Hotels pay night staff to carry towels, snacks and parcels upstairs. They need a delivery robot that is loaded at reception, rides the lift, travels corridors among guests, hands over the goods at the room door and returns to charge. Only the guest it calls on may reach the goods.

It is sold and serviced through dealers, 2,000 a year, at a middle price: cost matters, but not at the expense of safety. It must be quiet at night, never drive down stairs, and carry an emergency stop that a standing adult can reach. Staff must be able to push it aside when it is switched off. Wheels and battery are changed on site with the covers on.

The maker has an assembly hall, a toolroom and an electronics bench, and buys from ordinary casting, plastics, machining, rubber, sheet metal, textile and circuit board suppliers.

| Need | Target or limit |
|---|---|
| Circle for turning on the spot | 550 mm |
| Height; empty mass | 1,100 mm; 55 kg |
| Payload | 10 kg |
| Room for goods | 250 x 220 x 280 mm high |
| Opening | 240 x 220 mm high, 500 to 1,000 mm above floor |
| Top speed | 1.3 m/s or more |
| Stop from top speed, loaded, level | 0.6 m |
| Ramp, loaded; hold there without power | 7 degrees |
| Sill; lift gap | 10 mm; 30 mm |
| Push at 850 mm, empty, any direction | 50 N without tipping |
| Door closing | 5 s, 50 N at most |
| Spill kept in | 1 litre |
| Work between charges | 8 h |
| Surroundings | -10 to 50 °C |
| Existing dock | three sprung contacts 84, 99 and 114 mm up; 29.2 V, 5 A |

---

**What the corridor asks for**

I plan for 53 kg empty and 63 kg loaded, or 618 N. A 7 degree ramp then takes 618 x sin 7 = 75 N. The harder cases are a stop from full speed, a sill met by a small wheel, and a push high on a narrow body.

**Turning inside a lift**

Two driven wheels sit on the centre line of a round body 500 mm across, so it turns within its own outline. Moving the axle 100 mm off centre would leave room for one large compartment, but the body would sweep 700 mm.

Casters stand before and behind, 168 mm from the centre. Four at the corners would resist tipping better. At the same radius, though, their 62 mm swivel circles cut into the wheel bays, whose corners are only 54 mm away.

The worst tipping line runs from a wheel to a caster swivelled partly inward, about 113 mm from the centre. The robot tips at 520 x 113 / 850 = 69 N, before any lean on the springs. With an aluminium deck it would be 5.2 kg lighter and tip at 62 N, which is a thin margin. So the base plate is 15 mm steel and the deck 6 mm steel, while shelf and top plate are aluminium.

**Grip without lifting the casters**

Each wheel's carrier slides on two 12 mm rods under two springs of 1.91 N/mm, compressed from 94 to 73 mm. That gives 4 x 40 = 160 N. With about 80 N of wheel and carrier weight, the tyres press down with 240 N. The casters take the rest, including the payload.

Soft springs alone fail sideways. The 50 N push shifts 50 x 850 / 365 = 116 N from wheel to wheel, which is 30 mm of spring against 15 mm of travel. A 10 mm anti-roll bar adds about 30 N for each millimetre between the carriers and cuts the movement to about 2 mm.

If one wheel carries the whole loaded robot, its 42.5 mm overhang puts 618 x 42.5 / 33 / 2 = 398 N on each ball bush, which is rated at 410 N. Braking adds 73 x 100 / 33 / 2 = 110 N across it, which makes 413 N before any jolt of a sill. So stronger bushes are needed already, and must be tested with that jolt. With the larger pack that eight hours need, and the robot at its limit of 55 kg, it is 638 x 42.5 / 33 / 2 = 411 N. That is before braking, so they must be chosen for that pack.

**Wheels, brakes and stairs**

The ramp needs 75 x 0.0825 / 2 = 3.1 N m a wheel. A bought gearless hub motor gives 6 N m, has no gear noise, and reaches 1.5 m/s at 174 rpm. An inline gearmotor would have to fit into the 49 mm between carrier and battery.

Spring-applied brakes in the hubs hold 2 x 7.5 / 0.0825 = 182 N without power. Slipping at 6 N m they give 145 N, which stops the loaded robot from 1.3 m/s in 0.37 m, or 0.43 m with 50 ms of delay. This needs a tyre friction of 145 / 240 = 0.6.

Two drop sensors look 18 degrees down. Their spots lie about 570 mm ahead of the leading caster, so some 140 mm remains at a stair edge. From the motors' 1.5 m/s it would go over below a friction of 0.6. So the controller caps the speed at 1.3 m/s, where it still goes over below 53 / 0.505 / 240 = 0.44, and at 1 m/s near stairs, where 31.5 / 0.52 / 240 = 0.25 is enough.

The casters are unsprung. Their 75 mm rollers sink 3 mm into a 30 mm gap, and their bridges are bent from 5 mm steel to take the sills.

**A door that stays inside the outline**

A hinged door 283 mm wide would swing far outside the 550 mm circle, into the guest. This one sinks 270 mm behind a fixed shield. Open, it fills the front of the body from 305 to 619 mm up, where the laser scanner has to look out at 315. So the scanner and depth camera face the other way, and the robot travels with its door trailing.

The door runs on two miniature rails, pulled by a toothed belt. The worm gear motor gives 0.65 N m on an 11.5 mm pulley radius, or 57 N, and its current is limited to 55 N. Less about 19 N of door weight, it closes with 36 N. The worm is there to keep it locked. Pressure-sensitive edges guard the brow and the top plate behind the door.

The goods sit in a moulded tub whose floor lies about 55 mm below the lowest edge of its mouth. A litre stands 15 mm deep, and sealing washers close the floor screws.

**Touching walls gently**

The whole skirt is the bumper. It hangs on four rubber mounts and stands 6 mm proud of the light ring above it. Four lever switches sense its shift.

**Frame and shells for 2,000 a year**

At this volume moulds pay for the visible shells: painted ABS for skirt and body, tinted PC for the door, PC-ABS for the cap. Walls are 3 to 3.8 mm, and the body tapers 0.55 degrees so that it leaves its tool.

The frame doesn't justify casting tools. Its plates are laser cut, and most are then drilled and tapped in jigs. Brackets are bent sheet, uprights are sawn 20 x 20 profile, and posts are turned. Of the metal parts, only the wheel carriers are milled, from 6061-T6, because bush seats and axle bed must line up.

**Power and wiring**

The dock's 29.2 V suits eight lithium iron phosphate cells in series. The bought pack is 25.6 V and 20 Ah, or 512 Wh. The robot switches off at a tenth of the charge, so it may draw 58 W over 8 hours. Computer, scanner, router, screen, lights, camera and released brakes take about 50 W, which leaves little for driving and converter losses. Rolling takes about 618 x 0.02 x 1.3 = 16 W, so steady travel empties the pack in 512 x 0.9 / 66 = 7 hours at most, and it must grow to 30 Ah (86 W). That takes about 1.6 litres more room, and 2.7 kg more would bring the robot to 55.7 kg. The room, a saving of 0.7 kg and stronger ball bushes all have to be worked out.

Computer, servo driver, sensors, tablet, motors and casters are also bought. The power and control boards are our own. The emergency stop cuts wheel power, door drive and the brakes' supply in hardware. After that, only the held release button lifts the brakes, and only a pressed safety edge opens the door.

Each wheel lead has a slack loop for the suspension and parts at two plugs. A trunk climbs a forward upright. The head's loom has a spare loop, so the head lifts clear before its plug is parted.

**Building it and getting back in**

Casters, posts and running gear go on the base plate, then the deck, the wheels from below, electronics, door drive, skirt, compartment and door. The shells come down over the frame, and side strips hide their screws. The battery goes in last, from below. Wheels and battery leave the same way with the covers on, but the robot must be raised about 200 mm by its base plate rim. It has no handles. Every dealer therefore gets a locking jack stand with the first robot, so that nobody lifts it by hand or works under a loose robot. Its four pads reach under the rim beside the wheel bays and leave wheels and battery hatch free.

**Check against the brief**

- Turning circle, height: met, at 500 mm of 550 and 970 mm of 1,100. Mass: 53 kg planned. That is only 2 kg under the limit, so the finished robot must be weighed. The 30 Ah pack would take it 0.7 kg over.
- Payload: designed for 10 kg; to be tested.
- Room for goods: met, 280 x 245 x 328 mm, less 4 mm for the floor screws' heads. The rear corners are rounded to 60 mm, so a box 250 mm wide may be about 224 mm deep. Opening: met, 270 x 247 mm, from 619 to 866 mm up. Taller goods must be tipped in, and a stiff box of 250 x 220 x 280 mm won't pass.
- Top speed: met, capped at 1.3 m/s.
- Stopping: 0.43 m calculated; to be tested on polished floors. Downhill it takes longer, so the controller holds it to 1 m/s on ramps, where 7 degrees down takes 31.5 / (145 - 75) + 0.05 = 0.5 m. There is no damper, and the body will nod; whether that lifts the rear caster and calls for dampers has to be worked out.
- Ramp and hold: met, 75 N against 145 N driving and 182 N holding, given a tyre friction of 0.31 to hold. Climbing also takes 0.02 of the weight, 12 N, for rolling, and so a friction of (75 + 12) / 240 = 0.36.
- Lift gap: met when driven straight across, as the rollers sink only 3 mm into 30. The controller must not let it turn on the spot there, a rule still to be written, as one roller of a caster could hang over the gap and leave the load to the other. Sill: to be tested. It is meant to be taken rolling; from rest a loaded caster needs a friction of about 0.73. Once stopped there it must back off, and the run-up it needs is still to be found.
- Tipping: 69 N before spring lean; to be tested. The steel deck is the price of casters on the centre line, and with its weight stopping, ramp and sill ask more grip.
- Door: time met, 240 / 100 + 30 / 20 = 3.9 s of the 5 allowed. The steady force is 36 N; the peak on first contact is to be tested.
- Spill: met. On a 7 degree ramp a litre rises to 15 + 122 x tan 7 = 30 mm at the front, under the 55 mm edge.
- Eight hours: missed, as this pack gives 7 hours of steady travel at most.
- Temperature and noise: to be tested. The pack is charged indoors, above freezing, and itself refuses charge below that.
- Dock: met, with strips at 84, 99 and 114 mm.
- Stairs: not shown. At 1.3 m/s a floor with a friction below 0.44 still lets it go over if the slowing near stairs fails. Drop sensors that look farther ahead, or stiffer wheel springs, must be settled before release, then tested at full speed.
- Emergency stop: met, 870 mm up, though on the side away from the door.
- Pushing aside: met, at about 520 x 0.02 = 10 N on the level with the brake release button held. With a flat battery it needs the charging cable, so a release that works away from a socket must be added.
- Locked goods: what pull the worm and belt withstand is to be tested. With the stop button pressed, a thin tool on the brow's edge could open the shut door, so the upper end switch must block that. Checking the guest is left to software, to be tested. Release by hand if the drive fails: missed. A caught hand would stay caught, so staff need a keyed release that frees the belt and lets the door sink slowly. Where its lock sits, how it slackens the belt and what slows the door have to be worked out.
- Service with covers on: raised 200 mm, the base plate stands 230 mm up and lets out the battery, 178 mm high with its pad. It counts as met only once the jack stand is drawn and tested.
- Price: not costed; that must be done before moulds are ordered.

The larger pack and its room, the stronger bushes, the farther-looking drop sensors or stiffer wheel springs, the brake release for a flat battery, the end switch's block on the shut door, the keyed door release and the jack stand are not in the model that follows. All hold up its release, the stand until it has been tested under a loaded robot.

design.py (build123d, millimetres) builds the pieces and their assembly, and ends with product, the parts list, where each made piece names the folder of its shop programs. Its other words: bodies: what moves as one, the first standing still; joins: how the copies of a body hold; joints: a tree, each at 0 in the pose drawn; holds_by: the pair that keeps a setting, or hand, or load; stops: copies that meet at the end of a range; loops: pins that close a linkage; couples: gears, screws, belts and cables; rolls: how it runs on the floor; springs: their two ends; order: each copy with the way it comes from, and how far; show: about six seconds of the product at work; along: threaded on before the wire is fixed; in_place: wound, tied or threaded where it sits; carries: the load of its use; yearly: how many are made in a year; spec: the ratings, loads, sizes and flows of such a product; drives: what moves each axis; tools: tool points with their payload; harnesses: wires and cables with their ends, holds and runs, cut to length. Part 1 of 4:

FILE: design.py
"""Hotel delivery robot: round two-wheel base, one compartment behind a door that sinks, screen in the cap.
The door faces -Y. Scanner and depth camera look toward +Y, the way it travels."""
import functools
import math
from itertools import pairwise

from build123d import *


# ---------------------------------------------------------------- shells: (radius, height) on the robot's axis
WALL, BODY_WALL, SKIRT_WALL = 3, 3.4, 3.8
SEAM = 0.6
LAP = 5  # height of the half laps between shells
LAP_PLAY = 0.15
SKIRT_GAP = 1.5  # the whole skirt is the bumper: it hangs on rubber and shifts under the light ring, of which it stands 6 proud
RING_FOOT_R, RING_TOP_R = 244, 239.5
SKIRT_Z, SKIRT_SEAM_Z, RING_Z, BODY_Z, SILL_Z = 30, 152, 214, 241, 613
LOWER_SKIRT = [(236, 41), (246, 93), (250, SKIRT_SEAM_Z)]
UPPER_SKIRT = [LOWER_SKIRT[-1], (248, 185), (RING_FOOT_R, RING_Z - SKIRT_GAP)]
SKIRT_FLOOR_R, SKIRT_MOUTH_R = 224.5, 230
SKIRT_LUG_R, SKIRT_LUG_W, SKIRT_LUGS = 206, 40, (48, 132, 228, 312)
CORNERS = (45, 135, 225, 315)
LED_WALL_R, LED_WALL_H, RING_SCREW_R = 224, 20, 228.5
RING_SEAT_R, RING_SEAT_TOP, RING_PLAY, RING_LEDGE = 241.2, RING_Z + WALL, 0.8, 2.5
FLARE = [(RING_TOP_R, BODY_Z), (231.5, 279), (220.5, 346), (214.5, 413), (212, 490)]
FLARE_END_Z = 560
WAIST_R = 210.5
BODY_DRAFT = 0.55  # the waist keeps narrowing above the sill
RIM_Z, RIM_TILT, RIM_ROUND = 874, 14, 4
FLANGE_R, FLANGE_END_Y = 192, -100
# door opening and the outer edge of its bevel: (half width, height)
OPENING = [(0, 401), (40, 411), (75, 441), (103, 486), (123, 549), (135, 613), (142, 690), (145, 760), (146, 810), (147, 880)]
BEVEL = [(0, 341), (52, 354), (93, 396), (122, 460), (140, 540), (149, 613), (155, 690), (158, 760), (159, 810), (160, 880)]
SHOULDER = [(143, 792), (150, 815), (159, 831), (172, 845), (190, 858)]
LAND_R, LAND_EDGE = 201, 1.5  # back of the bevel at the sill, and the thickness of its edge
SHIELD_T, SHIELD_LAP = 2.5, 5
WINDOW = [(73, 441), (61, 454), (46, 461)]  # upper corner of the insert in the shield's tip
WINDOW_T, WINDOW_LEDGE = 1.3, 3
STRIP_W, STRIP_T, STRIP_Z = 42, 1.5, (403, 757)
SIDE_SCREW_Z, SIDE_SINK = (585, 650, 725), 6.92  # under the side strips
SCAN_Z, SCANNER_Y = 315, 183
SCOOP_H, SCOOP_DRAFT, SCOOP_WALL = 36, 2, 2.5
SCOOP_BACK = [(245, 16), (0, 170)]
SCOOP_NOTCH, SCOOP_PLAY, SCOOP_CUP_D, SCOOP_SCREW_Z = 27, 0.5, 10, 309
SONAR_Z, SONAR_W, SONAR_H, SONAR_ANGLES = 134, 36, 20, (-43, 0, 43)  # on the far side
CONTACT_Z, CONTACT_L, CONTACT_W, CONTACT_T, CONTACT_LEG = (84, 99, 114), 36, 6.3, 0.8, 14  # legs are 6.3 x 0.8 tabs to DIN 46244
INLET_Z, INLET_ANGLE, ISOLATOR_D, CHARGE_SOCKET_D = 78, 27, 19, 12  # battery isolator and charge socket, each side of the strips
DROP_ANGLES, DROP_TILT, DROP_R, DROP_Z = (-22, 22), 18, 217, 183  # the drop sensors' spots lie 570 before the leading caster and 85 outside the tyres
DROP_WINDOW_D, DROP_WINDOW_Z, DROP_WINDOW_R, DROP_WINDOW_LEAN = 22, 173, 249, 5
STOP_Z, STOP_HOLE, STOP_COLLAR = 870, 22.3, 31  # the stop button's cut-out is to IEC 60947-5-1
SWITCH_ANGLES, SWITCH_HOLE, SWITCH_COLLAR = (15, -15), 19.5, 24  # power switch and brake release, beside the stop button
BIB = [(0, 760), (55, 769), (102, 798), (134, 846)]  # dark panel round the camera, on the far side: (half width, height)
BIB_W, BIB_T, BIB_MARGIN = 296, 2, 6
EYE_Z, EYE, EYE_LAP = 803, (118, 34), 5  # the camera's opening, and how far its window laps the shell

# ---------------------------------------------------------------- door and cap
DOOR_R, DOOR_Z, DOOR_GAP = 197, 575, 2
DOOR_TOP_Z, DOOR_SLOPE, DOOR_ROUND = 881, 6, 38
DOOR_W, DOOR_DRAFT = 283, 1  # its flat sides run between two cheeks
DOOR_BOSS_X, DOOR_BOSS_Z = 130, (590, 820)
DOOR_TRAVEL = 270
BOSS_D, INSERT_HOLE, INSERT_L, INSERT_FLANGE = 11, 5.6, 8, (8, 1)  # flanged heat-set insert M4; its knurl of 6.3 melts into the hole
SMALL_BOSS_D, PILOT_D = 7, 2.8
CAP_R, CAP_FOOT_Z, CAP_DRAFT, CAP_ROUND = 206, 800, 2, 5
CAP_EDGE_Z, CAP_SLOPE, CAP_CROWN, BROW_LIFT = 912, 0.27, 24, 9
BROW_R, BROW_Y, BROW_NOTCH_R, CAP_CORNER_R = 100, -38, 20, 11
TEMPLE = [(60, -76), (190, -180)]
BROW_EDGE = (276, 5, 4)  # the sensing edge in the dark gap under the brow: across, wide, high
PLINTH_Z, PLINTH_TILT, PLINTH_W, PLINTH_Y, PLINTH_CORNER, PLINTH_BLEND = 944, 7, 216, -4, 14, 16
DISH_Z, DISH_SLOPE, DISH_Y, DISH_R = 923, (0.14, 0.185), (-70, 126), 196
CAP_STATIONS_X = (0, 94, 108, 124, 150, 172, 192, 212)
CAP_STATIONS_Y = (-164, -125, -70, -20, -4, 10, 50, 80, 106, 126, 156, 184, 212)
SCREEN_W, SCREEN_Y = 172, (15, 148)
MIC_Y, MIC_CIRCLE, MIC_TILT, MIC_Z, MIC_D = -68, 70, 13, 910, 84
PORT_D, PORT_PITCH, PINHOLE = 2, 5.5, (103, -44)
GRILLE_X, GRILLE_Y, GRILLE_R = 127, (5.2, 102), 172
CAP_SCREW_R, CAP_SCREW_ANGLES = 187, (-22, 60, 120, 202)
SPEAKER_X, SPEAKER_Y, SPEAKER_Z, SPEAKER_EARS = 134, 54, 911, 112
STRAP_X, STRAP_Y, TABLET_T = 60, (-2, 168), 12

# ---------------------------------------------------------------- chassis
CLEAR = {3: 3.4, 4: 4.5, 5: 5.5, 6: 6.6}  # ISO 273 medium
COARSE = {3: 3.6, 5: 5.8}  # ISO 273 coarse
PITCH = {3: 0.5, 4: 0.7, 5: 0.8, 6: 1, 12: 1}
BASE_Z, BASE_T, BASE_R = SKIRT_Z, 15, 221  # steel below and aluminium above keep the centre of mass low; the jack stand lifts by its rim, which lies under the skirt's lip
BASE_TOP = BASE_Z + BASE_T
DECK_TOP, PLATE_T, DECK_R = RING_Z - WALL, 6, 235
DECK_Z = DECK_TOP - PLATE_T
POST_D, POST_L, POST_THREAD, POST_DRILL, POST_CHAMFER = 16, DECK_Z - BASE_TOP, 15, 19, 0.5
POSTS = [(x, y) for x in (150, -150) for y in (115, -115)]
WHEEL_D, WHEEL_W, TRACK = 165, 45, 365
AXLE_Z, AXLE_D, AXLE_FLATS, AXLE_L = WHEEL_D / 2, 15, 13, 62
RIM_R, MAGNET_R, AIR_GAP, STACK = 64, (55, 58), 0.7, 24
HUB_BEARING, HUB_BEARING_X = (AXLE_D, 32, 9), (10, -19)  # 6002
BRAKE_R, BRAKE_FACE, BRAKE_DISC_T, BRAKE_GAP = (22.5, 34.5), -13.3, 1.5, 0.2
CARRIER_X, CARRIER_W, CARRIER_L, CARRIER_H = 140, 32, 120, 63
ROD_Y, ROD_D, DROOP, BUMP = 45, 12, 18, 15  # the foot of a ramp of 12 degrees takes 17 of the droop
RODS = [(x, y) for x in (CARRIER_X, -CARRIER_X) for y in (ROD_Y, -ROD_Y)]
BUSH, BUMP_RING = (ROD_D, 21, 30), (11.5, 24, 6)  # bore, outside, length
CARRIER_Z = BASE_TOP + BUMP_RING[2] + DROOP
CARRIER_TOP = CARRIER_Z + CARRIER_H
AXLE_SLOT, AXLE_BED = AXLE_D + 0.1, CARRIER_TOP - AXLE_Z - AXLE_FLATS / 2  # the carrier rests on the axle, with its slot downward
CLAMP_L, CLAMP_T, CLAMP_BED, CLAMP_THREAD, CLAMP_DRILL = 46, 8, AXLE_BED + AXLE_FLATS - 0.5, 12, 15
CLAMP_SCREWS = [(x, y) for x in (8, -8) for y in (14, -14)]
CLAMP_BAY = (116, CLAMP_L + 6)  # inner end and width of the notch through which clamp, axle and leads leave downward
SPRING_D, SPRING_WIRE, SPRING_COILS, SPRING_L, SPRING_FREE = 31, 2.5, 9, DECK_Z - CARRIER_TOP, 94
BUMP_SLEEVE = (*BUMP_RING[:2], SPRING_L - BUMP)
BAR_D, BAR_X, BAR_ARM, BAR_BEND, BAR_Z = 10, 102, 95, 20, 110  # anti-roll bar: 30 N for each mm between the two carriers
BAR_BUSH, BAR_DRILL = (BAR_D, 12, 15), 19
BAR_SEAT_X = CARRIER_X - CARRIER_W / 2
BAR_PIN_X, BAR_TIP_X = BAR_SEAT_X + BAR_BUSH[2] / 2, BAR_SEAT_X + BAR_DRILL - 1
GUIDE_X, GUIDE_T, GUIDE_Y, GUIDE_JAW, GUIDE_THREAD = 72, 12, (-123, -83), 14, 14
GUIDE_SCREW_Y = (GUIDE_Y[0] + 10, GUIDE_Y[1] - 10)
CASTER_Y, CASTER_H, CASTER_TRAIL, CASTER_ROOM = 168, 96, 18, 64
ROLLER_D, ROLLER_W, ROLLER_X = 75, 13, 20
CASTER_PLATE, CASTER_PLATE_T, CASTER_RACE = 60, 2.5, 40
CASTER_SCREWS = [(x, y) for x in (23, -23) for y in (23, -23)]
BATTERY, BATTERY_PAD, HATCH_PLAY = (150, 130, 168), 7, 1  # it goes in from below, through the base plate
PLUG_BAY_X, PLUG_BAY = -56, (40, 34)  # the pack's plugs have a cover of their own, and are pulled while the tray still carries it
BATTERY_TRAY, COVER_T = (192, BATTERY[1], 10), 2
PLUG_COVER, PLUG_COVER_Y, PLUG_COVER_SCREWS = (78, 36, 8), 84, [(31, -4), (-31, -4)]
# hat brackets: clear width, clear height, over the feet, depth, sheet, foot holes across and along
BRIDGE = (2 * CASTER_ROOM + 2, CASTER_H - BASE_TOP, 192, 66, 5, 172, 40)
SKIRT_MOUNT, MOUNT_THREAD, LUG_PLAY = (15, 25), 5, 6  # rubber mounts: across, high; about 22 N shift the skirt by 2
HANGER_T, HANGER_W, HANGER_FOOT_R, HANGER_WEB_R, HANGER_END_R = 2, 34, 170, 189, 232  # the ends stop the skirt after 3.5 to 5
HANGER_HOLES = [(HANGER_FOOT_R + 8, y) for y in (9, -9)]
MICROSWITCH, MICROSWITCH_R, MICROSWITCH_HOLES = (27.8, 15.9, 10.3), 222, [(-11.1, 5.15), (11.1, -5.15)]  # size V3
MICROSWITCH_SLOT, LEVER_ANGLE = (4, 2.5), 14.2  # each switch is swung about its outer screw until 2 of the skirt's shift trip it
FLOOR_SENSORS, FLOOR_SENSOR_D, FLOOR_SENSOR_L = [(x, -178) for x in (108, -108)], 12, 45  # on the door side, for backing off the dock
DROP_SENSOR, DROP_SENSOR_HOLES = (12, 20, 32), [(7, 12.7), (7, -12.7)]
DROP_BRACKET_T, DROP_BRACKET_W, DROP_BRACKET_LEGS, DROP_BRACKET_HOLES = 2, 30, (20, 42), [(-19, 8), (-19, -8)]
SCANNER_Z, SCANNER_SCREWS = SCAN_Z - 47, [(x, y) for x in (20, -20) for y in (20, -20)]
SCANNER_STAND = (68, SCANNER_Z - DECK_TOP - 2, 112, 52, 2, 98, 32)
GROMMET_HOLE, GROMMET_BORE = 28, 22
DECK_GROMMETS = [(x * s, y) for x, y in ((97, 88), (70, 116)) for s in (1, -1)] + [(165, -84)]
DRIVER, DRIVER_Y = (150, 97, 30), 5
DRIVER_SCREWS = [(x, y) for x in (69, -69) for y in (32, -32)]
BOARD, BOARD_X, BOARD_Y, STANDOFF_H = (76, 130, 1.6), 160, 10, 10
BOARD_SCREWS = [(x, y) for x in (33, -33) for y in (60, 0, -60)]
BOARD_Z = DECK_TOP + STANDOFF_H
STANDOFFS = [(s * BOARD_X + x, BOARD_Y + y) for s in (-1, 1) for x, y in BOARD_SCREWS]

# ---------------------------------------------------------------- upper frame and compartment
PROFILE, UPRIGHT_L, UPRIGHT_PORT, UPRIGHT_THREAD = 20, 331, 4.2, 17
T_SLOT = [(3.1, 0), (3.1, 1.8), (5.5, 1.8), (5.5, 3.3), (2.8, 6)]  # series 20, slot 6: half width, depth
SHELF_Z, SHELF_R = DECK_TOP + UPRIGHT_L, 204
SHELF_TOP = SHELF_Z + PLATE_T
SHELF_GROMMETS = [(0, 180), (50, 178), (165, -70)]  # trunk, camera, safety edge
ROOF_Z, ROOF_T = SHELF_TOP + UPRIGHT_L, 2
DRIVE_Y, DRIVE_T, DRIVE_W, DRIVE_TOP = -92, 5, 290, 596
DRIVE_FACE = DRIVE_Y - DRIVE_T
LOWER_UPRIGHTS = [(x * s, y) for x, y in (((DRIVE_W - PROFILE) / 2, DRIVE_Y + PROFILE / 2), (70, 88)) for s in (1, -1)]
UPPER_UPRIGHTS = [(x, y) for x in (160, -160) for y in (42, -42)]
DRIVE_SCREWS = [(x, z) for x, _ in LOWER_UPRIGHTS[:2] for z in (230, 500)]
BAY, BAY_Y, BAY_WALL, BAY_DRAFT, BAY_CORNERS = (280, 245), -87, 2.5, 0.6, (12, 60)
BAY_H = UPRIGHT_L - 1
PORCH_Y, LEDGE_SLOPE, LEDGE_LIP = -113, 10, 12  # the liner reaches over the door drive to the door's back, and its ledge drains inward
WIPER, SHIELD_FELT_Z = (BAY[0] + 2 * BAY_WALL, 4.5, 10), 569
CHEEK_T, CHEEK = 2, [(-145, 570), (-112, 570), (-88, 615), (-88, 878), (-125, 878), (-132, 872), (-132, 800), (-134, 760), (-137.5, 690), (-144, 613)]  # (y, z): from the liner's side to the jamb
EDGE_L, EDGE_Y, EDGE_Z = 284, (-116, -105, -96), (866, 885)  # safety edge: front, back of its bulb, back of its clip
WASHER, SEALING_WASHER = (4.3, 9, 0.8), (4, 10, 1.5)  # the first is ISO 7089 M4
BAY_SCREWS = [(x, y) for x in (105, -105) for y in (-50, 110)]
SIDE_BRACKET_T, SIDE_BRACKET_W, SIDE_BRACKET_X = 3, 18, (174, 189)
SIDE_FLOAT, CLIP_T, CLIP_THREAD = 2.5, 0.5, 3.5  # the shells stand on the deck, and their clip nuts find their height in slots

# ---------------------------------------------------------------- door drive
RAIL_X, RAIL_Z, RAIL_L, RAIL_H = 60, 240, 350, 13  # MGN12
RAIL_SCREW_Z = (12.5, 87.5, 187.5, 262.5, 337.5)
CARRIAGE_Y, CARRIAGE_T, CARRIAGE_Z, CARRIAGE_H, CARRIAGE_W = DRIVE_FACE - RAIL_H, 8, 541, 34, 236
PANEL_Y, PANEL_T, PANEL_SINK = CARRIAGE_Y - CARRIAGE_T, 3, 9.1  # the door's flat back, on which goods can't catch; ISO 10642 M4
PANEL_FACE, PANEL_HOLE, PANEL_FLOAT = PANEL_Y - PANEL_T, 5, 1
PANEL_TOP = [(0, 885), (108, 880), (124, 877), (137, 870)]
BLOCK_SCREWS, BLOCK_THREAD = [(x, z) for x in (10, -10) for z in (10, -10)], 3.5
PULLEY_TEETH, BELT_PITCH, BELT_L, BELT_W, BELT_BACK = 24, 3, 750, 9, 1.2  # HTD 3M
PULLEY_OD, PULLEY_FLANGE, PULLEY_FACE, PULLEY_OFF = 22.16, (26, 1.2), 10.3, 1.3
MOTOR_Z, BELT_SPAN = 236, (BELT_L - PULLEY_TEETH * BELT_PITCH) / 2
IDLER_Z, BELT_OFF = MOTOR_Z + BELT_SPAN, 3
MOTOR_HOLES, MOTOR_THREAD, MOTOR_PILOT, MOTOR_SHAFT_L = [(x, z) for x in (-35, 13) for z in (-15, 15)], 7, 13, 27
MOTOR_SCREWS = MOTOR_HOLES[:3]  # the fourth hole lies under the belt
MOTOR_SHIFT = (-2, 7)  # down to tension the belt, up to slip it over the flanges
PULLEY_HUB, BELT_PLAY = (16, 7.5), 0.3
BELT_CLAMP_SCREWS = [(22, z) for z in (7, -7)]
BUFFER_X, BUFFER_D, BUFFER_L, STOP_POST = -100, 16, 19, (5.3, 10, 15)
BUFFER_Z = (CARRIAGE_Z + (CARRIAGE_H + BUFFER_D) / 2, CARRIAGE_Z - DOOR_TRAVEL - (CARRIAGE_H + BUFFER_D) / 2)
SENSOR_X, SENSOR_Z, SENSOR_SCREWS = 102, (CARRIAGE_Z + 14, CARRIAGE_Z - DOOR_TRAVEL - 14), [(0, 0), (9, 0)]
COMPUTER, COMPUTER_Z, COMPUTER_SCREWS = (146, 110, 40), 405, [(x, z) for x in (80, -80) for z in (40, -40)]
ROUTER, ROUTER_Z, ROUTER_SCREWS = (146, 56, 26), 500, [(80, 0), (-80, 0)]
CAMERA, CAMERA_Y, CAMERA_Z, CAMERA_SCREW_X = (90, 25, 25), 170, 815, 22.5  # middle of its back
CAMERA_TILT = 15  # of its 58 degrees, it sees the floor from 0.8 m ahead and the robot's full height from 0.7 m
CAMERA_BRACKET_T, CAMERA_BRACKET_W, CAMERA_FOOT_Y, CAMERA_KNEE = 2, 58, 146, 24
TABLET, TABLET_Y, STRAP_T, STRAP_W = (194, 146), 82, 1.5, 14
TABLET_SCREWS = [(x, y) for x in (STRAP_X, -STRAP_X) for y in (40, -40)]

# ---------------------------------------------------------------- sockets of bought units
PLUGS = {"XT60": (13.9, 6.6, 8), "MR30": (11.7, 5.5, 6), "Micro-Fit 2x4": (12.9, 6.9, 6), "JST XH 2": (7.3, 5.7, 5), "JST XH 4": (12.3, 5.7, 5), "JST PH 2": (5.8, 4.5, 4.5),
         "JST PH 4": (9.8, 4.5, 4.5), "RJ45": (11.7, 6.6, 13), "USB-A": (12, 4.5, 12), "USB-C": (8.3, 2.4, 6.5), "pluggable 3.81 2": (8.4, 6, 6), "pluggable 3.81 3": (12.2, 6, 6)}  # the plugs' noses
UP, DOWN, FRONT, BACK, RIGHT, LEFT = (0, 0, 1), (0, 0, -1), (0, -1, 0), (0, 1, 0), (1, 0, 0), (-1, 0, 0)
SOCKETS = {  # plug, mouth, way out and row of pins, in the unit's own frame
    "Battery": {name: (plug, (PLUG_BAY_X + x, BATTERY[1] / 2, 13), BACK, UP) for name, plug, x in (("output", "XT60", -8), ("gauge", "JST XH 4", 8))},
    "Servo driver": {"supply": ("XT60", (-36, 25, DRIVER[2]), UP, BACK), "bus": ("JST XH 4", (36, 25, DRIVER[2]), UP, BACK),
                     "bus out": ("JST XH 4", (0, 36, DRIVER[2]), UP, RIGHT),
                     **{f"{side} {name}": (plug, (x, y, DRIVER[2]), UP, RIGHT) for side, x in (("right", 50), ("left", -50))
                        for name, plug, y in (("phases", "MR30", -5), ("feedback", "Micro-Fit 2x4", -28))}},
    "Computer": {"supply": ("pluggable 3.81 2", (-COMPUTER[0] / 2, 25, 26), LEFT, BACK), "camera": ("USB-A", (38, -41, COMPUTER[2]), UP, RIGHT),
                 "scanner": ("RJ45", (15, 41, COMPUTER[2]), UP, RIGHT), "router": ("RJ45", (-20, -41, COMPUTER[2]), UP, RIGHT), "bus": ("pluggable 3.81 3", (60, 41, COMPUTER[2]), UP, RIGHT)},
    "Router": {"supply": ("pluggable 3.81 2", (-ROUTER[0] / 2, 16, 16), LEFT, BACK), "network": ("RJ45", (-20, -14, ROUTER[2]), UP, RIGHT)},
    "Depth camera": {"data": ("USB-C", (CAMERA[0] / 2, 0, 8), RIGHT, UP)},
    "Ultrasonic sensor": {"signal": ("JST PH 4", (0, 0, -16.5), DOWN, RIGHT)},
    "Tablet": {name: (plug, (x, y, -TABLET_T), DOWN, across) for name, plug, x, y, across in (
        ("supply", "JST XH 2", -30, 50, RIGHT), ("microphones", "JST PH 4", 0, -40, RIGHT), ("right speaker", "JST PH 2", 85, -28, BACK), ("left speaker", "JST PH 2", -85, -28, BACK))},
}
TIE_MOUNT = (19, 4.5)

FOOT = (Align.CENTER, Align.CENTER, Align.MIN)
HANG = (Align.CENTER, Align.CENTER, Align.MAX)
SIDES = (1, -1)


def tan(angle):
    return math.tan(math.radians(angle))


def polar(r, angle):
    return r * math.cos(math.radians(angle)), r * math.sin(math.radians(angle))


def both_sides(half):
    """A row of points from the centre line outward, with its mirror image before it."""
    return [(-p[0], *p[1:]) for p in half[:0:-1]] + list(half)


def turned(*points):
    """A solid about Z from its section in (radius, height)."""
    with BuildPart() as part:
        with BuildSketch(Plane.XZ):
            with BuildLine():
                Polyline(*points, close=True)
            make_face()
        revolve(axis=Axis.Z)
    return part.part


def block(x, y, z):
    """A box between two values on each axis."""
    return Solid.make_box(x[1] - x[0], y[1] - y[0], z[1] - z[0], Plane((x[0], y[0], z[0])))


def waist(z, at_sill=WAIST_R):
    return at_sill - (z - SILL_Z) * tan(BODY_DRAFT)


def flare(inset=0):
    points = [(r - inset, 0, z) for r, z in FLARE + [(waist(FLARE_END_Z), FLARE_END_Z)]]
    return Edge.make_spline([Vector(p) for p in points], [Vector(-0.22, 0, 1).normalized(), Vector(-tan(BODY_DRAFT), 0, 1).normalized()])


def skirt_arc():
    return Edge.make_three_point_arc(*[(r, 0, z) for r, z in LOWER_SKIRT])


def radius_at(z):
    """Outer radius of the lower skirt or the body."""
    if z >= FLARE_END_Z:
        return waist(z)
    curve, low, high = flare() if z > SKIRT_SEAM_Z else skirt_arc(), 0, 1
    for _ in range(24):
        middle = (low + high) / 2
        low, high = (middle, high) if (curve @ middle).Z < z else (low, middle)
    return (curve @ low).X


def rim_plane(drop=0):
    return Plane(Location((0, 0, RIM_Z), (RIM_TILT, 0, 0))).offset(-drop)


def outward(angle, r, z):
    """A plane on the far side whose normal points out of the shell, turned by angle from +Y."""
    x, y = polar(1, 90 + angle)
    return Plane((r * x, r * y, z), x_dir=(-y, x, 0), z_dir=(x, y, 0))


def tongue(r, z, lean, play=0):
    """What lies inside a half lap that rises from a wall of outer radius r."""
    middle = r - WALL / 2 + play
    return turned((0, z - 1), (middle + tan(lean), z - 1), (middle - (LAP + 2 * play) * tan(lean), z + LAP + 2 * play), (0, z + LAP + 2 * play))


# ---------------------------------------------------------------- skirt and light ring
def skirt_bowl(inset=0):
    (r0, z0), (r1, z1), (r2, z2) = [(r - inset, z) for r, z in LOWER_SKIRT]
    floor = SKIRT_Z + min(inset, WALL)
    with BuildPart() as bowl:
        with BuildSketch(Plane.XZ):
            with BuildLine():
                side = ThreePointArc((r2, z2), (r1, z1), (r0, z0))
                tuck = TangentArc((r0, z0), (SKIRT_FLOOR_R, floor), tangent=side % 1)
                Polyline(tuck @ 1, (0, floor), (0, z2), (r2, z2))
            make_face()
        revolve(axis=Axis.Z)
    return bowl.part


def sonar_window(angle, reach=20):
    with BuildPart() as window:
        with BuildSketch(outward(angle, radius_at(SONAR_Z) - 8, SONAR_Z)):
            SlotOverall(SONAR_W, SONAR_H)
        extrude(amount=reach)
    return window.part


def contact_floor(z):
    return round(radius_at(z) - 1.2, 1)


def contact_seat(z, reach=10):
    with BuildPart() as seat:
        with Locations(outward(0, contact_floor(z), z)):
            Box(CONTACT_L + 1, CONTACT_W + 0.4, reach, align=FOOT)
            with GridLocations(CONTACT_L - 1.6, 0, 2, 1):
                Box(2.6, CONTACT_W + 0.4, 6, align=HANG)
    return seat.part


def skirt_lugs(grow=0):
    with BuildSketch() as lugs:
        with Locations(*[Rot(0, 0, a) * Pos(SKIRT_LUG_R + 18, 0) for a in SKIRT_LUGS]):
            RectangleRounded(60 + 2 * grow, SKIRT_LUG_W + 2 * grow, 10 + grow)
    return lugs.sketch


def inlet_seats():
    """Square to the skirt, for the isolator and the charge socket."""
    lean = math.degrees(math.atan((radius_at(INLET_Z + 5) - radius_at(INLET_Z - 5)) / 10))
    return [outward(s * INLET_ANGLE, radius_at(INLET_Z), INLET_Z).location * Rot(lean, 0, 0) for s in SIDES]


def inlet_holes():
    return zip(inlet_seats(), (ISOLATOR_D + 0.5, CHARGE_SOCKET_D + 0.5))


def drop_window_seats():
    return [outward(a, DROP_WINDOW_R, DROP_WINDOW_Z).location * Rot(-DROP_WINDOW_LEAN, 0, 0) for a in DROP_ANGLES]


def make_lower_skirt(routed=True):
    (r, z), lap = LOWER_SKIRT[-1], LOWER_SKIRT[-1][0] - WALL / 2 - LAP_PLAY
    with BuildPart() as mouth:  # open bottom, with four lugs that reach into the base plate's notches
        add(turned((0, SKIRT_Z - 1), (SKIRT_MOUTH_R, SKIRT_Z - 1), (SKIRT_MOUTH_R, SKIRT_Z + WALL), (SKIRT_MOUTH_R + 0.3, SKIRT_Z + 9), (0, SKIRT_Z + 9)))
        extrude(skirt_lugs(), amount=2 * SKIRT_Z, dir=UP, mode=Mode.SUBTRACT)
    with BuildPart() as skirt:
        add(skirt_bowl())
        add([skirt_bowl(SKIRT_WALL), mouth.part], mode=Mode.SUBTRACT)
        add(turned((r - SKIRT_WALL, z), (lap, z), (lap - LAP * tan(4), z + LAP), (r - SKIRT_WALL + LAP * tan(1), z + LAP)))  # the upper skirt is bonded over this tongue
        with Locations(*[(*polar(SKIRT_LUG_R, a), SKIRT_Z) for a in SKIRT_LUGS]):
            Cylinder(CLEAR[4] / 2, 10, mode=Mode.SUBTRACT)
        add([sonar_window(a) for a in SONAR_ANGLES if routed or not a] + [contact_seat(z) for z in CONTACT_Z], mode=Mode.SUBTRACT)
        if routed:
            for seat, d in inlet_holes():
                with Locations(seat):
                    Cylinder(d / 2, 4 * WALL, mode=Mode.SUBTRACT)
    return skirt.part


def make_upper_skirt(drilled=True):
    (r0, z0), (r1, z1), (r2, z2) = UPPER_SKIRT
    with BuildPart() as skirt:
        with BuildSketch(Plane.XZ):
            with BuildLine():
                ThreePointArc(*UPPER_SKIRT)
                Line((r2, z2), (r2 - WALL, z2))
                ThreePointArc((r2 - WALL, z2), (r1 - BODY_WALL, z1), (r0 - SKIRT_WALL, z0))
                Line((r0 - SKIRT_WALL, z0), (r0, z0))
            make_face()
        revolve(axis=Axis.Z)
        add(tongue(r0, z0, 4, LAP_PLAY), mode=Mode.SUBTRACT)
        if drilled:
            with Locations(*drop_window_seats()):
                Cylinder(DROP_WINDOW_D / 2, 4 * WALL, mode=Mode.SUBTRACT)
    return skirt.part


def make_ring_seat():
    """Stands on the deck on two ribs, and carries the LED strip, the light ring and the shells above it."""
    top, rib = RING_Z + LED_WALL_H, DECK_R - 0.5
    with BuildPart() as seat:
        add(turned((RING_SEAT_R + 0.1, RING_Z), (RING_SEAT_R, RING_SEAT_TOP), (LED_WALL_R - WALL * tan(1), RING_SEAT_TOP), (LED_WALL_R - LED_WALL_H * tan(1), top),
                   (LED_WALL_R - 2.4, top), (LED_WALL_R - 2.9, RING_Z), (LED_WALL_R - 2.7, DECK_TOP), (LED_WALL_R - 0.9, DECK_TOP), (LED_WALL_R - 0.7, RING_Z),
                   (rib - 2.2, RING_Z), (rib - 2, DECK_TOP), (rib - 0.2, DECK_TOP), (rib, RING_Z)))
        with Locations(*[(*polar(RING_SCREW_R, a), DECK_TOP) for a in CORNERS]):
            Cone(4.2, 4.3, WALL, align=FOOT)
            Cone(2.55, 2.65, 2 * WALL, align=FOOT, mode=Mode.SUBTRACT)
    return seat.part


def make_light_ring():
    lap, lean, rebate = RING_TOP_R - WALL / 2 - LAP_PLAY, LAP * tan(12), RING_SEAT_R + RING_PLAY
    with BuildPart() as ring:
        with BuildSketch(Plane.XZ):
            Polygon((RING_FOOT_R, RING_Z), (RING_TOP_R, BODY_Z), (lap, BODY_Z), (lap - lean, BODY_Z + LAP), (lap - lean - 1.8, BODY_Z + LAP),
                    (RING_TOP_R - WALL - 0.2, BODY_Z), (rebate - RING_LEDGE, RING_SEAT_TOP), (rebate, RING_SEAT_TOP), (rebate + 0.1, RING_Z), align=None)
        revolve(axis=Axis.Z)
    return ring.part


# ---------------------------------------------------------------- body
@functools.cache
def barrel(inset=0):
    """The flared body up to its slanted rim."""
    top = RIM_Z + 100
    with BuildPart() as body:
        with BuildLine() as section:
            add(flare(inset))
            Polyline((waist(FLARE_END_Z) - inset, 0, FLARE_END_Z), (waist(top) - inset, 0, top), (0, 0, top), (0, 0, BODY_Z), (RING_TOP_R - inset, 0, BODY_Z))
        revolve(Face(section.wire()).rotate(Axis.Z, 90), axis=Axis.Z)
        split(bisect_by=rim_plane(inset), keep=Keep.BOTTOM)
        if not inset:
            fillet(body.faces().sort_by(Axis.Z)[-1].edges(), RIM_ROUND)
    return body.part


def land(inset=0):
    """The cone on which the shield lies behind the bevel."""
    low, high = BEVEL[0][1] - 30, RIM_Z + 100
    return turned((0, low), (waist(low, LAND_R) - inset, low), (waist(high, LAND_R) - inset, high), (0, high)).rotate(Axis.Z, 90)


def bevel_cut(inset=0):
    """All that lies before the bevel round the door and the shield."""
    def on(x, z, r):
        return Vector(x, -math.sqrt(r * r - x * x) + inset, z)
    outer = [on(x, z, radius_at(z)) for x, z in both_sides(BEVEL)]
    inner = [on(x, z, waist(z, LAND_R) + LAND_EDGE) for x, z in both_sides(OPENING)]
    steps = [0]
    for a, b in zip(outer, outer[1:]):
        steps.append(steps[-1] + (b - a).length)
    rails = [Edge.make_spline([a + (b - a) * t for a, b in zip(outer, inner)], parameters=steps) for t in (-0.4, 1.25)]
    return Solid.extrude(Face.make_surface_from_curves(*rails), (0, -120, 0))


def opening_outline(grow=0):
    curve = Edge.make_spline([Vector(p) for p in both_sides(OPENING)])
    with BuildSketch() as outline:
        with BuildLine():
            edge = Spline(*[curve @ (k / 40) + (curve % (k / 40)).cross(Vector(0, 0, grow)) for k in range(41)])
            Line(edge @ 1, edge @ 0)
        make_face()
    return outline.sketch


def from_front(outline, back=FLANGE_END_Y):
    """An outline, as seen from the door side, drawn through the shell."""
    return Solid.extrude((Plane.XZ.offset(-back) * outline).face(), (0, -200, 0))


def shoulder_cut():
    with BuildSketch() as outline:
        with BuildLine():
            right, left = Spline(*SHOULDER), Spline(*[(-x, z) for x, z in SHOULDER])
            Line(right @ 0, left @ 0)
            Line(right @ 1, left @ 1)
        make_face()
    return from_front(outline.sketch)


@functools.cache
def body_room(wall=BODY_WALL):
    with BuildPart() as room:
        add(barrel(wall))
        add(bevel_cut(wall), mode=Mode.SUBTRACT)
        add(from_front(opening_outline(-1)), mode=Mode.SUBTRACT)
        add(land().split(rim_plane(wall), Keep.BOTTOM))
    return room.part


@functools.cache
def body_shell():
    with BuildPart() as shell:
        add(barrel())
        add(bevel_cut(), mode=Mode.SUBTRACT)
        add(from_front(opening_outline()), mode=Mode.SUBTRACT)
        add(body_room(), mode=Mode.SUBTRACT)
    return shell.part


def scoop_wedge(grow=0):
    """The scanner's mouth: it opens toward +Y and ends on two slanted back walls."""
    (x, y), (_, apex), far = *SCOOP_BACK, 400
    back = grow * math.hypot(x, apex - y) / x
    with BuildPart() as wedge:
        with BuildSketch(Plane.YZ):
            near, wide = SCOOP_H / 2 + grow, SCOOP_H / 2 + grow + far * tan(SCOOP_DRAFT)
            Polygon((0, SCAN_Z - near), (far, SCAN_Z - wide), (far, SCAN_Z + wide), (0, SCAN_Z + near), align=None)
        extrude(amount=x + 10, both=True)
        with BuildSketch(Plane.XY.offset(SCAN_Z)):
            Polygon((-x, y - back), (0, apex - back), (x, y - back), (x, far), (-x, far), align=None)
        extrude(amount=60, both=True, mode=Mode.INTERSECT)
        fillet([e for e in wedge.edges() if 50 < abs(e.center().X) < x - 50], 12 + grow)
    return wedge.part


SCOOP_SCREWS, SCOOP_SEAT_Y = [(x, SCOOP_SCREW_Z) for x, _ in LOWER_UPRIGHTS[2:]], LOWER_UPRIGHTS[2][1] + PROFILE / 2


def scoop_cups(hollow):
    """Two screw cups that reach from the back walls to the uprights, or their hollows."""
    r, hole, length = SCOOP_CUP_D / 2, CLEAR[5] / 2, 40
    lean = length * tan(SCOOP_DRAFT)
    side = [(0, -0.1), (hole - 0.1, -0.1), (hole, SCOOP_WALL), (r, SCOOP_WALL), (r + lean, length)] if hollow else [(0, 0), (r + 2, 0), (r + 2 + lean, length)]
    return [Plane((x, SCOOP_SEAT_Y, z), z_dir=BACK) * turned(*side, (0, length)) for x, z in SCOOP_SCREWS]


def make_scanner_scoop():
    with BuildPart() as scoop:
        add([scoop_wedge(SCOOP_WALL), *scoop_cups(hollow=False)])
        add([scoop_wedge(), *scoop_cups(hollow=True)], mode=Mode.SUBTRACT)
        add(barrel(), mode=Mode.INTERSECT)
        with BuildSketch(Plane.XY.offset(SCAN_Z + SCOOP_H / 2 + 12)):  # it slides in round the scanner
            end = SCANNER_Y + SCOOP_NOTCH
            Polygon((-SCOOP_NOTCH - 3, 100), (SCOOP_NOTCH + 3, 100), (SCOOP_NOTCH, end), (-SCOOP_NOTCH, end), align=None)
        extrude(amount=-80, mode=Mode.SUBTRACT)
    return scoop.part


def sill_lap(play):
    """What belongs to the lower body at the sill seam: all below it, and a tongue behind the bevels."""
    with BuildPart() as below:
        add(tongue(WAIST_R, SILL_Z, 1, play))
        split(bisect_by=Plane((0, FLANGE_END_Y - 20 - 3 * play, SILL_Z), z_dir=(0, 1, -0.2)))
        add(block((-300, 300), (-300, 300), (0, SILL_Z)))
    return below.part


def side_screw_seats(heights):
    return [outward(90 * s, waist(z), z).location * Rot(-BODY_DRAFT, 0, 0) for s in (-1, 1) for z in heights]


def countersink():
    """For ISO 10642 M3, the head 0.1 under the face."""
    r, hole = SIDE_SINK / 2, CLEAR[3] / 2
    return turned((0, 1), (r, 1), (r, 0), (hole, hole - r), (hole, -5), (0, -5))


def make_lower_body(drilled=True):
    with BuildPart() as body:
        add(body_shell())
        add(sill_lap(-LAP_PLAY), mode=Mode.INTERSECT)
        add(tongue(RING_TOP_R, BODY_Z, 12, LAP_PLAY), mode=Mode.SUBTRACT)
        add(turned((WAIST_R - SEAM - 1, SILL_Z + 1), (WAIST_R + 1, SILL_Z - SEAM - 1), (WAIST_R + 1, SILL_Z + 1)), mode=Mode.SUBTRACT)  # the seam's shadow line
        add(scoop_wedge(SCOOP_WALL + SCOOP_PLAY), mode=Mode.SUBTRACT)
        if drilled:
            with Locations(*side_screw_seats(SIDE_SCREW_Z[:1])):
                add(countersink(), mode=Mode.SUBTRACT)
    return body.part


def cap_seats():
    """Where the cap's four bosses stand on the upper body's flange."""
    return [(x, y, round(RIM_Z + y * tan(RIM_TILT), 1)) for x, y in (polar(CAP_SCREW_R, a) for a in CAP_SCREW_ANGLES)]


def stop_seat(reach=5):
    with BuildPart() as seat:
        with Locations(outward(0, waist(STOP_Z) - 0.8, STOP_Z)):
            Cylinder(STOP_COLLAR / 2, reach, align=FOOT)
            Cylinder(STOP_HOLE / 2, 6, align=HANG)
    return seat.part


def switch_seats():
    return [outward(a, waist(STOP_Z), STOP_Z).location * Rot(-BODY_DRAFT, 0, 0) for a in SWITCH_ANGLES]


def eye(grow=0, reach=100):
    """The camera's opening, drawn through the far side."""
    with BuildPart() as opening:
        with BuildSketch(outward(0, FLANGE_R - 5, EYE_Z)):
            SlotOverall(EYE[0] + 2 * grow, EYE[1] + 2 * grow)
        extrude(amount=reach, taper=0 if grow else -2)
    return opening.part


def make_upper_body(drilled=True):
    with BuildPart() as mouth:  # inside the flange; toward the door the flange ends
        with BuildSketch(Plane.XY.offset(CAP_FOOT_Z)):
            Circle(DOOR_R + 1.5)
            split(bisect_by=Plane.XZ.offset(-FLANGE_END_Y - 6))
            Circle(FLANGE_R - 2)
        extrude(amount=150, taper=-1)
    with BuildPart() as body:
        add(body_shell())
        add(sill_lap(LAP_PLAY), mode=Mode.SUBTRACT)
        add(mouth.part, mode=Mode.SUBTRACT)
        add(shoulder_cut(), mode=Mode.SUBTRACT)
        with Locations(*cap_seats()):  # level lugs
            Cone(11.1, 11, WALL, align=HANG)
            Cone(BOSS_D / 2 + 0.75, BOSS_D / 2 + 0.95, 5, align=FOOT, mode=Mode.SUBTRACT)
            Cylinder(CLEAR[5] / 2, 10, mode=Mode.SUBTRACT)
        if drilled:
            with Locations(*side_screw_seats(SIDE_SCREW_Z[1:])):
                add(countersink(), mode=Mode.SUBTRACT)
            with Locations(*switch_seats()):
                Cylinder(SWITCH_HOLE / 2, 4 * WALL, mode=Mode.SUBTRACT)
        add([stop_seat(), eye()], mode=Mode.SUBTRACT)
    return body.part


def bib_top(x):
    """Its upper edge follows the rim."""
    return x, RIM_Z - BIB_MARGIN + math.sqrt(waist(RIM_Z) ** 2 - x * x) * tan(RIM_TILT)


def make_bib():
    with BuildPart() as bib:
        with BuildSketch(outward(0, 100, 0)):
            with BuildLine():
                Spline(*both_sides([*BIB, bib_top(BIB_W / 2)]))
                Spline(*both_sides([bib_top(k * BIB_W / 6) for k in range(4)]))
            make_face()
            with Locations((0, STOP_Z)):
                Circle(STOP_COLLAR / 2 + 0.5, mode=Mode.SUBTRACT)
            with Locations(*[(seat.position.X, STOP_Z) for seat in switch_seats()]):
                Circle(SWITCH_COLLAR / 2, mode=Mode.SUBTRACT)
        extrude(amount=120, dir=BACK)
        split(bisect_by=rim_plane(), keep=Keep.BOTTOM)
        add(barrel(-BIB_T), mode=Mode.INTERSECT)
        add([barrel(), eye(EYE_LAP + 0.5)], mode=Mode.SUBTRACT)
    return bib.part


def make_camera_window():
    with BuildPart() as window:
        add(eye(EYE_LAP))
        add(barrel(-BIB_T), mode=Mode.INTERSECT)
        add(barrel(), mode=Mode.SUBTRACT)
    return window.part


def make_side_strip():
    with BuildPart() as strip:
        with BuildSketch(Plane.YZ.offset(LAND_R)):
            with Locations((0, sum(STRIP_Z) / 2)):
                SlotOverall(STRIP_Z[1] - STRIP_Z[0], STRIP_W, rotation=90)
        extrude(amount=30)
        add(barrel(-STRIP_T), mode=Mode.INTERSECT)
        add(barrel(), mode=Mode.SUBTRACT)
    return strip.part


def window_outline(inset):
    (x0, z0), (x1, z1), (x2, z2) = WINDOW
    with BuildSketch() as outline:
        with BuildLine():
            corner = ThreePointArc((x0 + 5 - inset, z0 - 9 - inset), (x1 - inset / 2, z1 - inset), (x2, z2 - inset))
            Polyline((0, z0 - 60), ((corner @ 0).X, z0 - 60), corner @ 0)
            Line(corner @ 1, (0, z2 - inset))
            mirror(about=Plane.YZ)
        make_face()
        add(opening_outline(-inset), mode=Mode.INTERSECT)
    return outline.sketch


def make_shield():
    with BuildPart() as shield:
        add(from_front(opening_outline(SHIELD_LAP)))
        split(bisect_by=Plane.XY.offset(SILL_Z), keep=Keep.BOTTOM)
        add(land(), mode=Mode.INTERSECT)
        add(land(SHIELD_T), mode=Mode.SUBTRACT)
        add(from_front(window_outline(0)) - land(WINDOW_T), mode=Mode.SUBTRACT)
        add(from_front(window_outline(WINDOW_LEDGE + 1)), mode=Mode.SUBTRACT)
    return shield.part


def make_shield_insert():
    with BuildPart() as insert:
        add(from_front(window_outline(1)))
        add(land(), mode=Mode.INTERSECT)
        add(land(WINDOW_T), mode=Mode.SUBTRACT)
    return insert.part


def make_shield_felt():
    """Shuts the gap between shield and door."""
    low, high = SHIELD_FELT_Z, SHIELD_FELT_Z + WIPER[2]
    with BuildPart() as felt:
        add(turned((DOOR_R, low), (waist(low, LAND_R) - SHIELD_T, low), (waist(high, LAND_R) - SHIELD_T, high), (DOOR_R, high)))
        add(from_front(opening_outline(SHIELD_LAP - 1)), mode=Mode.INTERSECT)
    return felt.part


# ---------------------------------------------------------------- door
def door_drum(inset=0, foot=DOOR_Z):
    r, top = DOOR_R - inset, DOOR_TOP_Z - inset
    with BuildPart() as drum:
        with BuildSketch(Plane.YZ) as section:
            Polygon((0, foot), (r, foot), (r, top + inset * tan(DOOR_SLOPE)), (60, top + (DOOR_R - 60) * tan(DOOR_SLOPE)), (0, top + (DOOR_R - 60) * tan(DOOR_SLOPE)), align=None)
            fillet(section.vertices().group_by(Axis.X)[-1].sort_by(Axis.Y)[-1], DOOR_ROUND - inset)
        revolve(axis=Axis.Z)
    return drum.part


def door_body(inset=0, foot=DOOR_Z):
    """The part of the drum that lies before the door's back and between its flat sides."""
    back = DOOR_W / 2 - inset
    front = back - (DOOR_R + 1 + PANEL_Y) * tan(DOOR_DRAFT)
    with BuildPart() as body:
        with BuildSketch():
            Polygon((back, PANEL_Y), (-back, PANEL_Y), (-front, -DOOR_R - 1), (front, -DOOR_R - 1), align=None)  # its edge runs straight under the brow
        extrude(amount=PLINTH_Z)
        add(door_drum(inset, foot), mode=Mode.INTERSECT)
    return body.part


def boss(d, hole, length):
    """A cored screw boss from its free end at z = 0 toward its root."""
    lean = length * tan(0.55)
    return turned((hole / 2, 0), (d / 2, 0), (d / 2 + lean, length), (hole / 2 - lean * (1 - INSERT_L / length), length), (hole / 2, INSERT_L))


def door_seats():
    return [Location((s * DOOR_BOSS_X, PANEL_FACE, z), (90, 0, 0)) for s in SIDES for z in DOOR_BOSS_Z]


def make_door():
    with BuildPart() as bosses:
        with Locations(*[seat * Pos(0, 0, INSERT_FLANGE[1]) for seat in door_seats()]):
            add(boss(BOSS_D, INSERT_HOLE, 40))
        add(door_drum(WALL / 2), mode=Mode.INTERSECT)
    with BuildPart() as door:
        add(door_body())
        add(door_body(WALL), mode=Mode.SUBTRACT)
        add(bosses.part)
    return door.part


# ---------------------------------------------------------------- cap
def ease(value, start, end):
    t = min(max((value - start) / (end - start), 0), 1)
    return t * t * (3 - 2 * t)

def dish_floor(x, y):
    return DISH_Z - DISH_SLOPE[0] * (max(abs(x), 50) - GRILLE_X) + DISH_SLOPE[1] * y


def cap_height(x, y):
    """The cap's top: a slanted crown, lifted at the brow, with a dish for each speaker and the flat plinth of the screen."""
    r = math.hypot(x, y)
    crown = CAP_EDGE_Z + CAP_SLOPE * y + CAP_CROWN * (1 - (r / 200) ** 3) + BROW_LIFT * ease(y, -50, -135)
    plinth = PLINTH_Z + y * tan(PLINTH_TILT)
    dish = ease(y, DISH_Y[0], GRILLE_Y[0] - 4) * ease(y, DISH_Y[1], GRILLE_Y[1] + 4) * ease(r, DISH_R, GRILLE_R + 4)
    dx, dy = abs(x) - PLINTH_W / 2 + PLINTH_CORNER, PLINTH_Y + PLINTH_CORNER - y
    off = math.hypot(max(dx, 0), max(dy, 0)) - PLINTH_CORNER
    on = ease(off, PLINTH_BLEND, 0) * ease(r, 212, 176)
    return on * plinth + (1 - on) * (crown + dish * (dish_floor(x, y) - crown))


def cap_patch(xs, ys):
    """One bicubic patch of the top, tangent to its neighbours."""
    def handles(low, high):
        return (low, 0), (low, (high - low) / 3), (high, (low - high) / 3), (high, 0)

    def pole(x, dx, y, dy):
        near = [(i, j, cap_height(x + i / 10, y + j / 10)) for i in SIDES for j in SIDES]
        return x + dx, y + dy, cap_height(x, y) + sum(z * (2.5 * i * dx + 2.5 * j * dy + 25 * i * j * dx * dy) for i, j, z in near)
    return Face.make_bezier_surface([[pole(*u, *v) for v in handles(*ys)] for u in handles(*xs)])


@functools.cache
def cap_top():
    across = [x for x, in both_sides([(x,) for x in CAP_STATIONS_X])]
    return Shell([cap_patch(xs, ys) for xs in pairwise(across) for ys in pairwise(CAP_STATIONS_Y)])


def cap_sides(inset=0):
    with BuildPart() as body:
        with BuildSketch(Plane.XY.offset(CAP_FOOT_Z)) as plan:
            add(Face(Wire.make_circle(CAP_R)), rotation=-90)
            Polygon(*[(-x, y) for x, y in TEMPLE], (0, -300), *TEMPLE[::-1], align=None, mode=Mode.SUBTRACT)
            with Locations((0, BROW_Y)):
                Circle(BROW_R + 3)
            corners = plan.vertices().filter_by(lambda v: v.Y < -60).sort_by(lambda v: abs(v.X))
            fillet(corners[:2], BROW_NOTCH_R)
            if inset:
                offset(amount=-inset)
        extrude(amount=180)
        draft(body.faces().filter_by(Plane.XY, reverse=True), Plane.XY.offset(CAP_FOOT_Z), CAP_DRAFT)
        fillet([e for e in body.edges().filter_by(Plane.XY, reverse=True) if abs(e.center().X) > BROW_R and e.center().Y < -130], CAP_CORNER_R - inset)
    return body.part


@functools.cache
def cap_body(inset=0):
    with BuildPart() as body:
        add(cap_sides(inset))
        add(min(body.part.split(cap_top().translate((0, 0, -inset)), Keep.ALL), key=lambda s: s.bounding_box(optimal=False).min.Z), mode=Mode.REPLACE)
        fillet([e for f in body.faces().sort_by(Axis.Z)[1:] if f.geom_type != GeomType.BEZIER for e in f.edges() if min(v.Z for v in e.vertices()) > CAP_FOOT_Z + 1], CAP_ROUND - inset)
    return body.part


def screen_plane(drop=0):
    return Plane(Location((0, 0, PLINTH_Z), (PLINTH_TILT, 0, 0))).offset(-drop)


def mic_plane():
    return Plane(Location((0, MIC_Y, MIC_Z), (MIC_TILT, 0, 0)))


def strap_level(y):
    """Height of the tablet's back, where a strap leaves it for the boss at y."""
    knee = y + (12 if y < 50 else -12)
    return PLINTH_Z + knee * tan(PLINTH_TILT) - (WALL + 1 + TABLET_T) / math.cos(math.radians(PLINTH_TILT))


def sound_ports():
    """Two speaker fields that thin out toward the door, seven holes for the microphones, and a pinhole beside them."""
    rise = PORT_PITCH * math.sqrt(3) / 2
    field = [(GRILLE_X + i * rise, GRILLE_Y[0] + (j + i % 2 / 2) * PORT_PITCH, i, j) for i in range(11) for j in range(19)]
    field = [(x, y) for x, y, i, j in field if math.hypot(x, y) < GRILLE_R and y <= GRILLE_Y[1] and (j > 5 or (i // 2 + j) % 2)]
    mics = [(0, MIC_Y)] + [(x, MIC_Y + y) for x, y in (polar(MIC_CIRCLE / 2, 30 + 60 * k) for k in range(6))]
    return [(s * x, y) for s in SIDES for x, y in field] + mics + [PINHOLE]


def under_rim():
    """The upper body's side of the joint with the cap."""
    return block((-300, 300), (-300, 300), (700, 1000)).split(rim_plane(-0.2), Keep.BOTTOM) - shoulder_cut().translate((0, -0.4, 0.6))


def under_top(solid):
    """A boss or collar, ended halfway through the cap's top."""
    return min(solid.split(cap_top().translate((0, 0, -WALL / 2)), Keep.ALL), key=lambda s: s.center().Z)


def cap_fittings():
    """Bosses for the body, the speakers and the tablet's straps, and a collar for the microphones."""
    with BuildPart() as fittings:
        with Locations((0, MIC_Y, MIC_Z - 15)):
            add(turned((MIC_D / 2 - 3.4, 0), (MIC_D / 2 - 2, 0), (MIC_D / 2 - 1.5, 45), (MIC_D / 2 - 3.9, 45)))
        split(bisect_by=mic_plane())
        with Locations(*[(x, y, z + INSERT_FLANGE[1]) for x, y, z in cap_seats()]):
            add(boss(BOSS_D, INSERT_HOLE, 58))
        with Locations(*[(s * SPEAKER_X, SPEAKER_Y + e * SPEAKER_EARS / 2, SPEAKER_Z) for s in SIDES for e in SIDES],
                       *[(s * STRAP_X, y, strap_level(y)) for s in SIDES for y in STRAP_Y]):
            add(boss(SMALL_BOSS_D, PILOT_D, 38))
    return [under_top(solid) for solid in fittings.solids()]


def cap_openings():
    ports = [Solid.make_cylinder(PORT_D / 2, 6, Plane((x, y, cap_height(x, y) - 4.5), x_dir=(3, 4, 0))) for x, y in sound_ports()]
    return ports + [block((-SCREEN_W / 2, SCREEN_W / 2), SCREEN_Y, (PLINTH_Z - 10, PLINTH_Z + 30))]


def door_way():
    """Room for the shut door, and for the sensing edge above it."""
    return door_drum(-DOOR_GAP).translate((0, 0, BROW_EDGE[2])) & block((-200, 200), (-250, -90), (700, 950))


def make_brow_edge():
    """Stuck under the cap's rim wherever the door rises against it."""
    across, wide, _ = BROW_EDGE
    with BuildPart() as edge:
        add(door_way())
        add(block((-across / 2, across / 2), (-250, 0), (DOOR_TOP_Z - 25, 950)), mode=Mode.INTERSECT)
        add(cap_sides(), mode=Mode.INTERSECT)
        add(cap_sides(wide), mode=Mode.SUBTRACT)
        add(door_drum(-DOOR_GAP), mode=Mode.SUBTRACT)
    return edge.part


def make_cap():
    outer, inner = cap_body().faces().sort_by(Axis.Z), cap_body(WALL).faces().sort_by(Axis.Z)
    with BuildPart() as cap:
        add(Solid(Shell([*outer[1:], *inner[1:], (outer[0] - inner[0]).face()])))
        add([under_rim(), door_way(), *cap_openings()], mode=Mode.SUBTRACT)
        add(cap_fittings())
    return cap.part


# ---------------------------------------------------------------- flat plates
BRIDGE_SCREWS = [(x * BRIDGE[5] / 2, s * CASTER_Y + y * BRIDGE[6] / 2) for s in SIDES for x in SIDES for y in SIDES]
TRAY_SCREWS = [(x * (BATTERY_TRAY[0] / 2 - 9), y * 48) for x in SIDES for y in SIDES]
COVER_SCREWS = [(PLUG_BAY_X + x, PLUG_COVER_Y + y) for x, y in PLUG_COVER_SCREWS]
DROP_BRACKET_SCREWS = [tuple(Vector(x, DROP_R + y).rotate(Axis.Z, a))[:2] for a in DROP_ANGLES for x, y in DROP_BRACKET_HOLES]
GUIDE_SCREWS = [(s * GUIDE_X, y) for s in SIDES for y in GUIDE_SCREW_Y]
STAND_SCREWS = [(x * SCANNER_STAND[5] / 2, SCANNER_Y + y * SCANNER_STAND[6] / 2) for x in SIDES for y in SIDES]
CAMERA_BRACKET_SCREWS = [(s * CAMERA_SCREW_X, CAMERA_FOOT_Y) for s in SIDES]
SKIRT_SCREWS = [polar(SKIRT_LUG_R, a) for a in SKIRT_LUGS]
HANGER_SCREWS = [tuple(Vector(p).rotate(Axis.Z, a))[:2] for a in SKIRT_LUGS for p in HANGER_HOLES]
DOOR_FOOT_SCREWS, DOOR_SCREWS = [[(s * DOOR_BOSS_X, z) for s in SIDES] for z in DOOR_BOSS_Z]  # the first float in slots; the others pass the wiper, and are sunk
RUNNER_SCREWS = [(s * RAIL_X + x, CARRIAGE_Z + z) for s in SIDES for x, z in BLOCK_SCREWS]
BELT_SCREWS = [(x, CARRIAGE_Z + z) for x, z in BELT_CLAMP_SCREWS]
CARRIAGE_HOLES = [(RUNNER_SCREWS, COARSE[3]), (BELT_SCREWS, 4)]
RING_SCREWS = [polar(RING_SCREW_R, a) for a in CORNERS]
SIDE_BRACKET_SCREWS = [(s * x, 0) for s in SIDES for x in SIDE_BRACKET_X]
RAIL_SCREWS = [(s * RAIL_X, RAIL_Z + z) for s in SIDES for z in RAIL_SCREW_Z]
END_SWITCH_SCREWS = [(SENSOR_X + x, z + dz) for z in SENSOR_Z for x, dz in SENSOR_SCREWS]
CASE_SCREWS = [(x, COMPUTER_Z + z) for x, z in COMPUTER_SCREWS] + [(x, ROUTER_Z + z) for x, z in ROUTER_SCREWS]
BASE_HOLES = [(POSTS + RODS, CLEAR[6]), (GUIDE_SCREWS, COARSE[5])]
# tapped holes of each plate: (x, y, thread)
BASE_TAPS = [(*p, 5) for p in BRIDGE_SCREWS + TRAY_SCREWS + COVER_SCREWS + HANGER_SCREWS] + [(*p, FLOOR_SENSOR_D) for p in FLOOR_SENSORS]
DECK_TAPS = [(*p, 4) for p in RING_SCREWS + STAND_SCREWS + DROP_BRACKET_SCREWS + [(x, DRIVER_Y + y) for x, y in DRIVER_SCREWS]] + [(*p, 3) for p in STANDOFFS]
SHELF_TAPS = [(*p, 4) for p in BAY_SCREWS + SIDE_BRACKET_SCREWS]
DOOR_STOPS = [(BUFFER_X, z) for z in BUFFER_Z]
DRIVE_TAPS = [(*p, 3) for p in RAIL_SCREWS + END_SWITCH_SCREWS] + [(*p, 4) for p in CASE_SCREWS] + [(*p, 5) for p in DOOR_STOPS + [(0, IDLER_Z)]]


def plate(outline, t, taps=()):
    with BuildPart() as part:
        extrude(outline, amount=t, dir=(0, 0, 1))
        for size in {d for _, _, d in taps}:
            with Locations(*[(x, y, t) for x, y, d in taps if d == size]):
                Hole(size / 2)
    return part.part
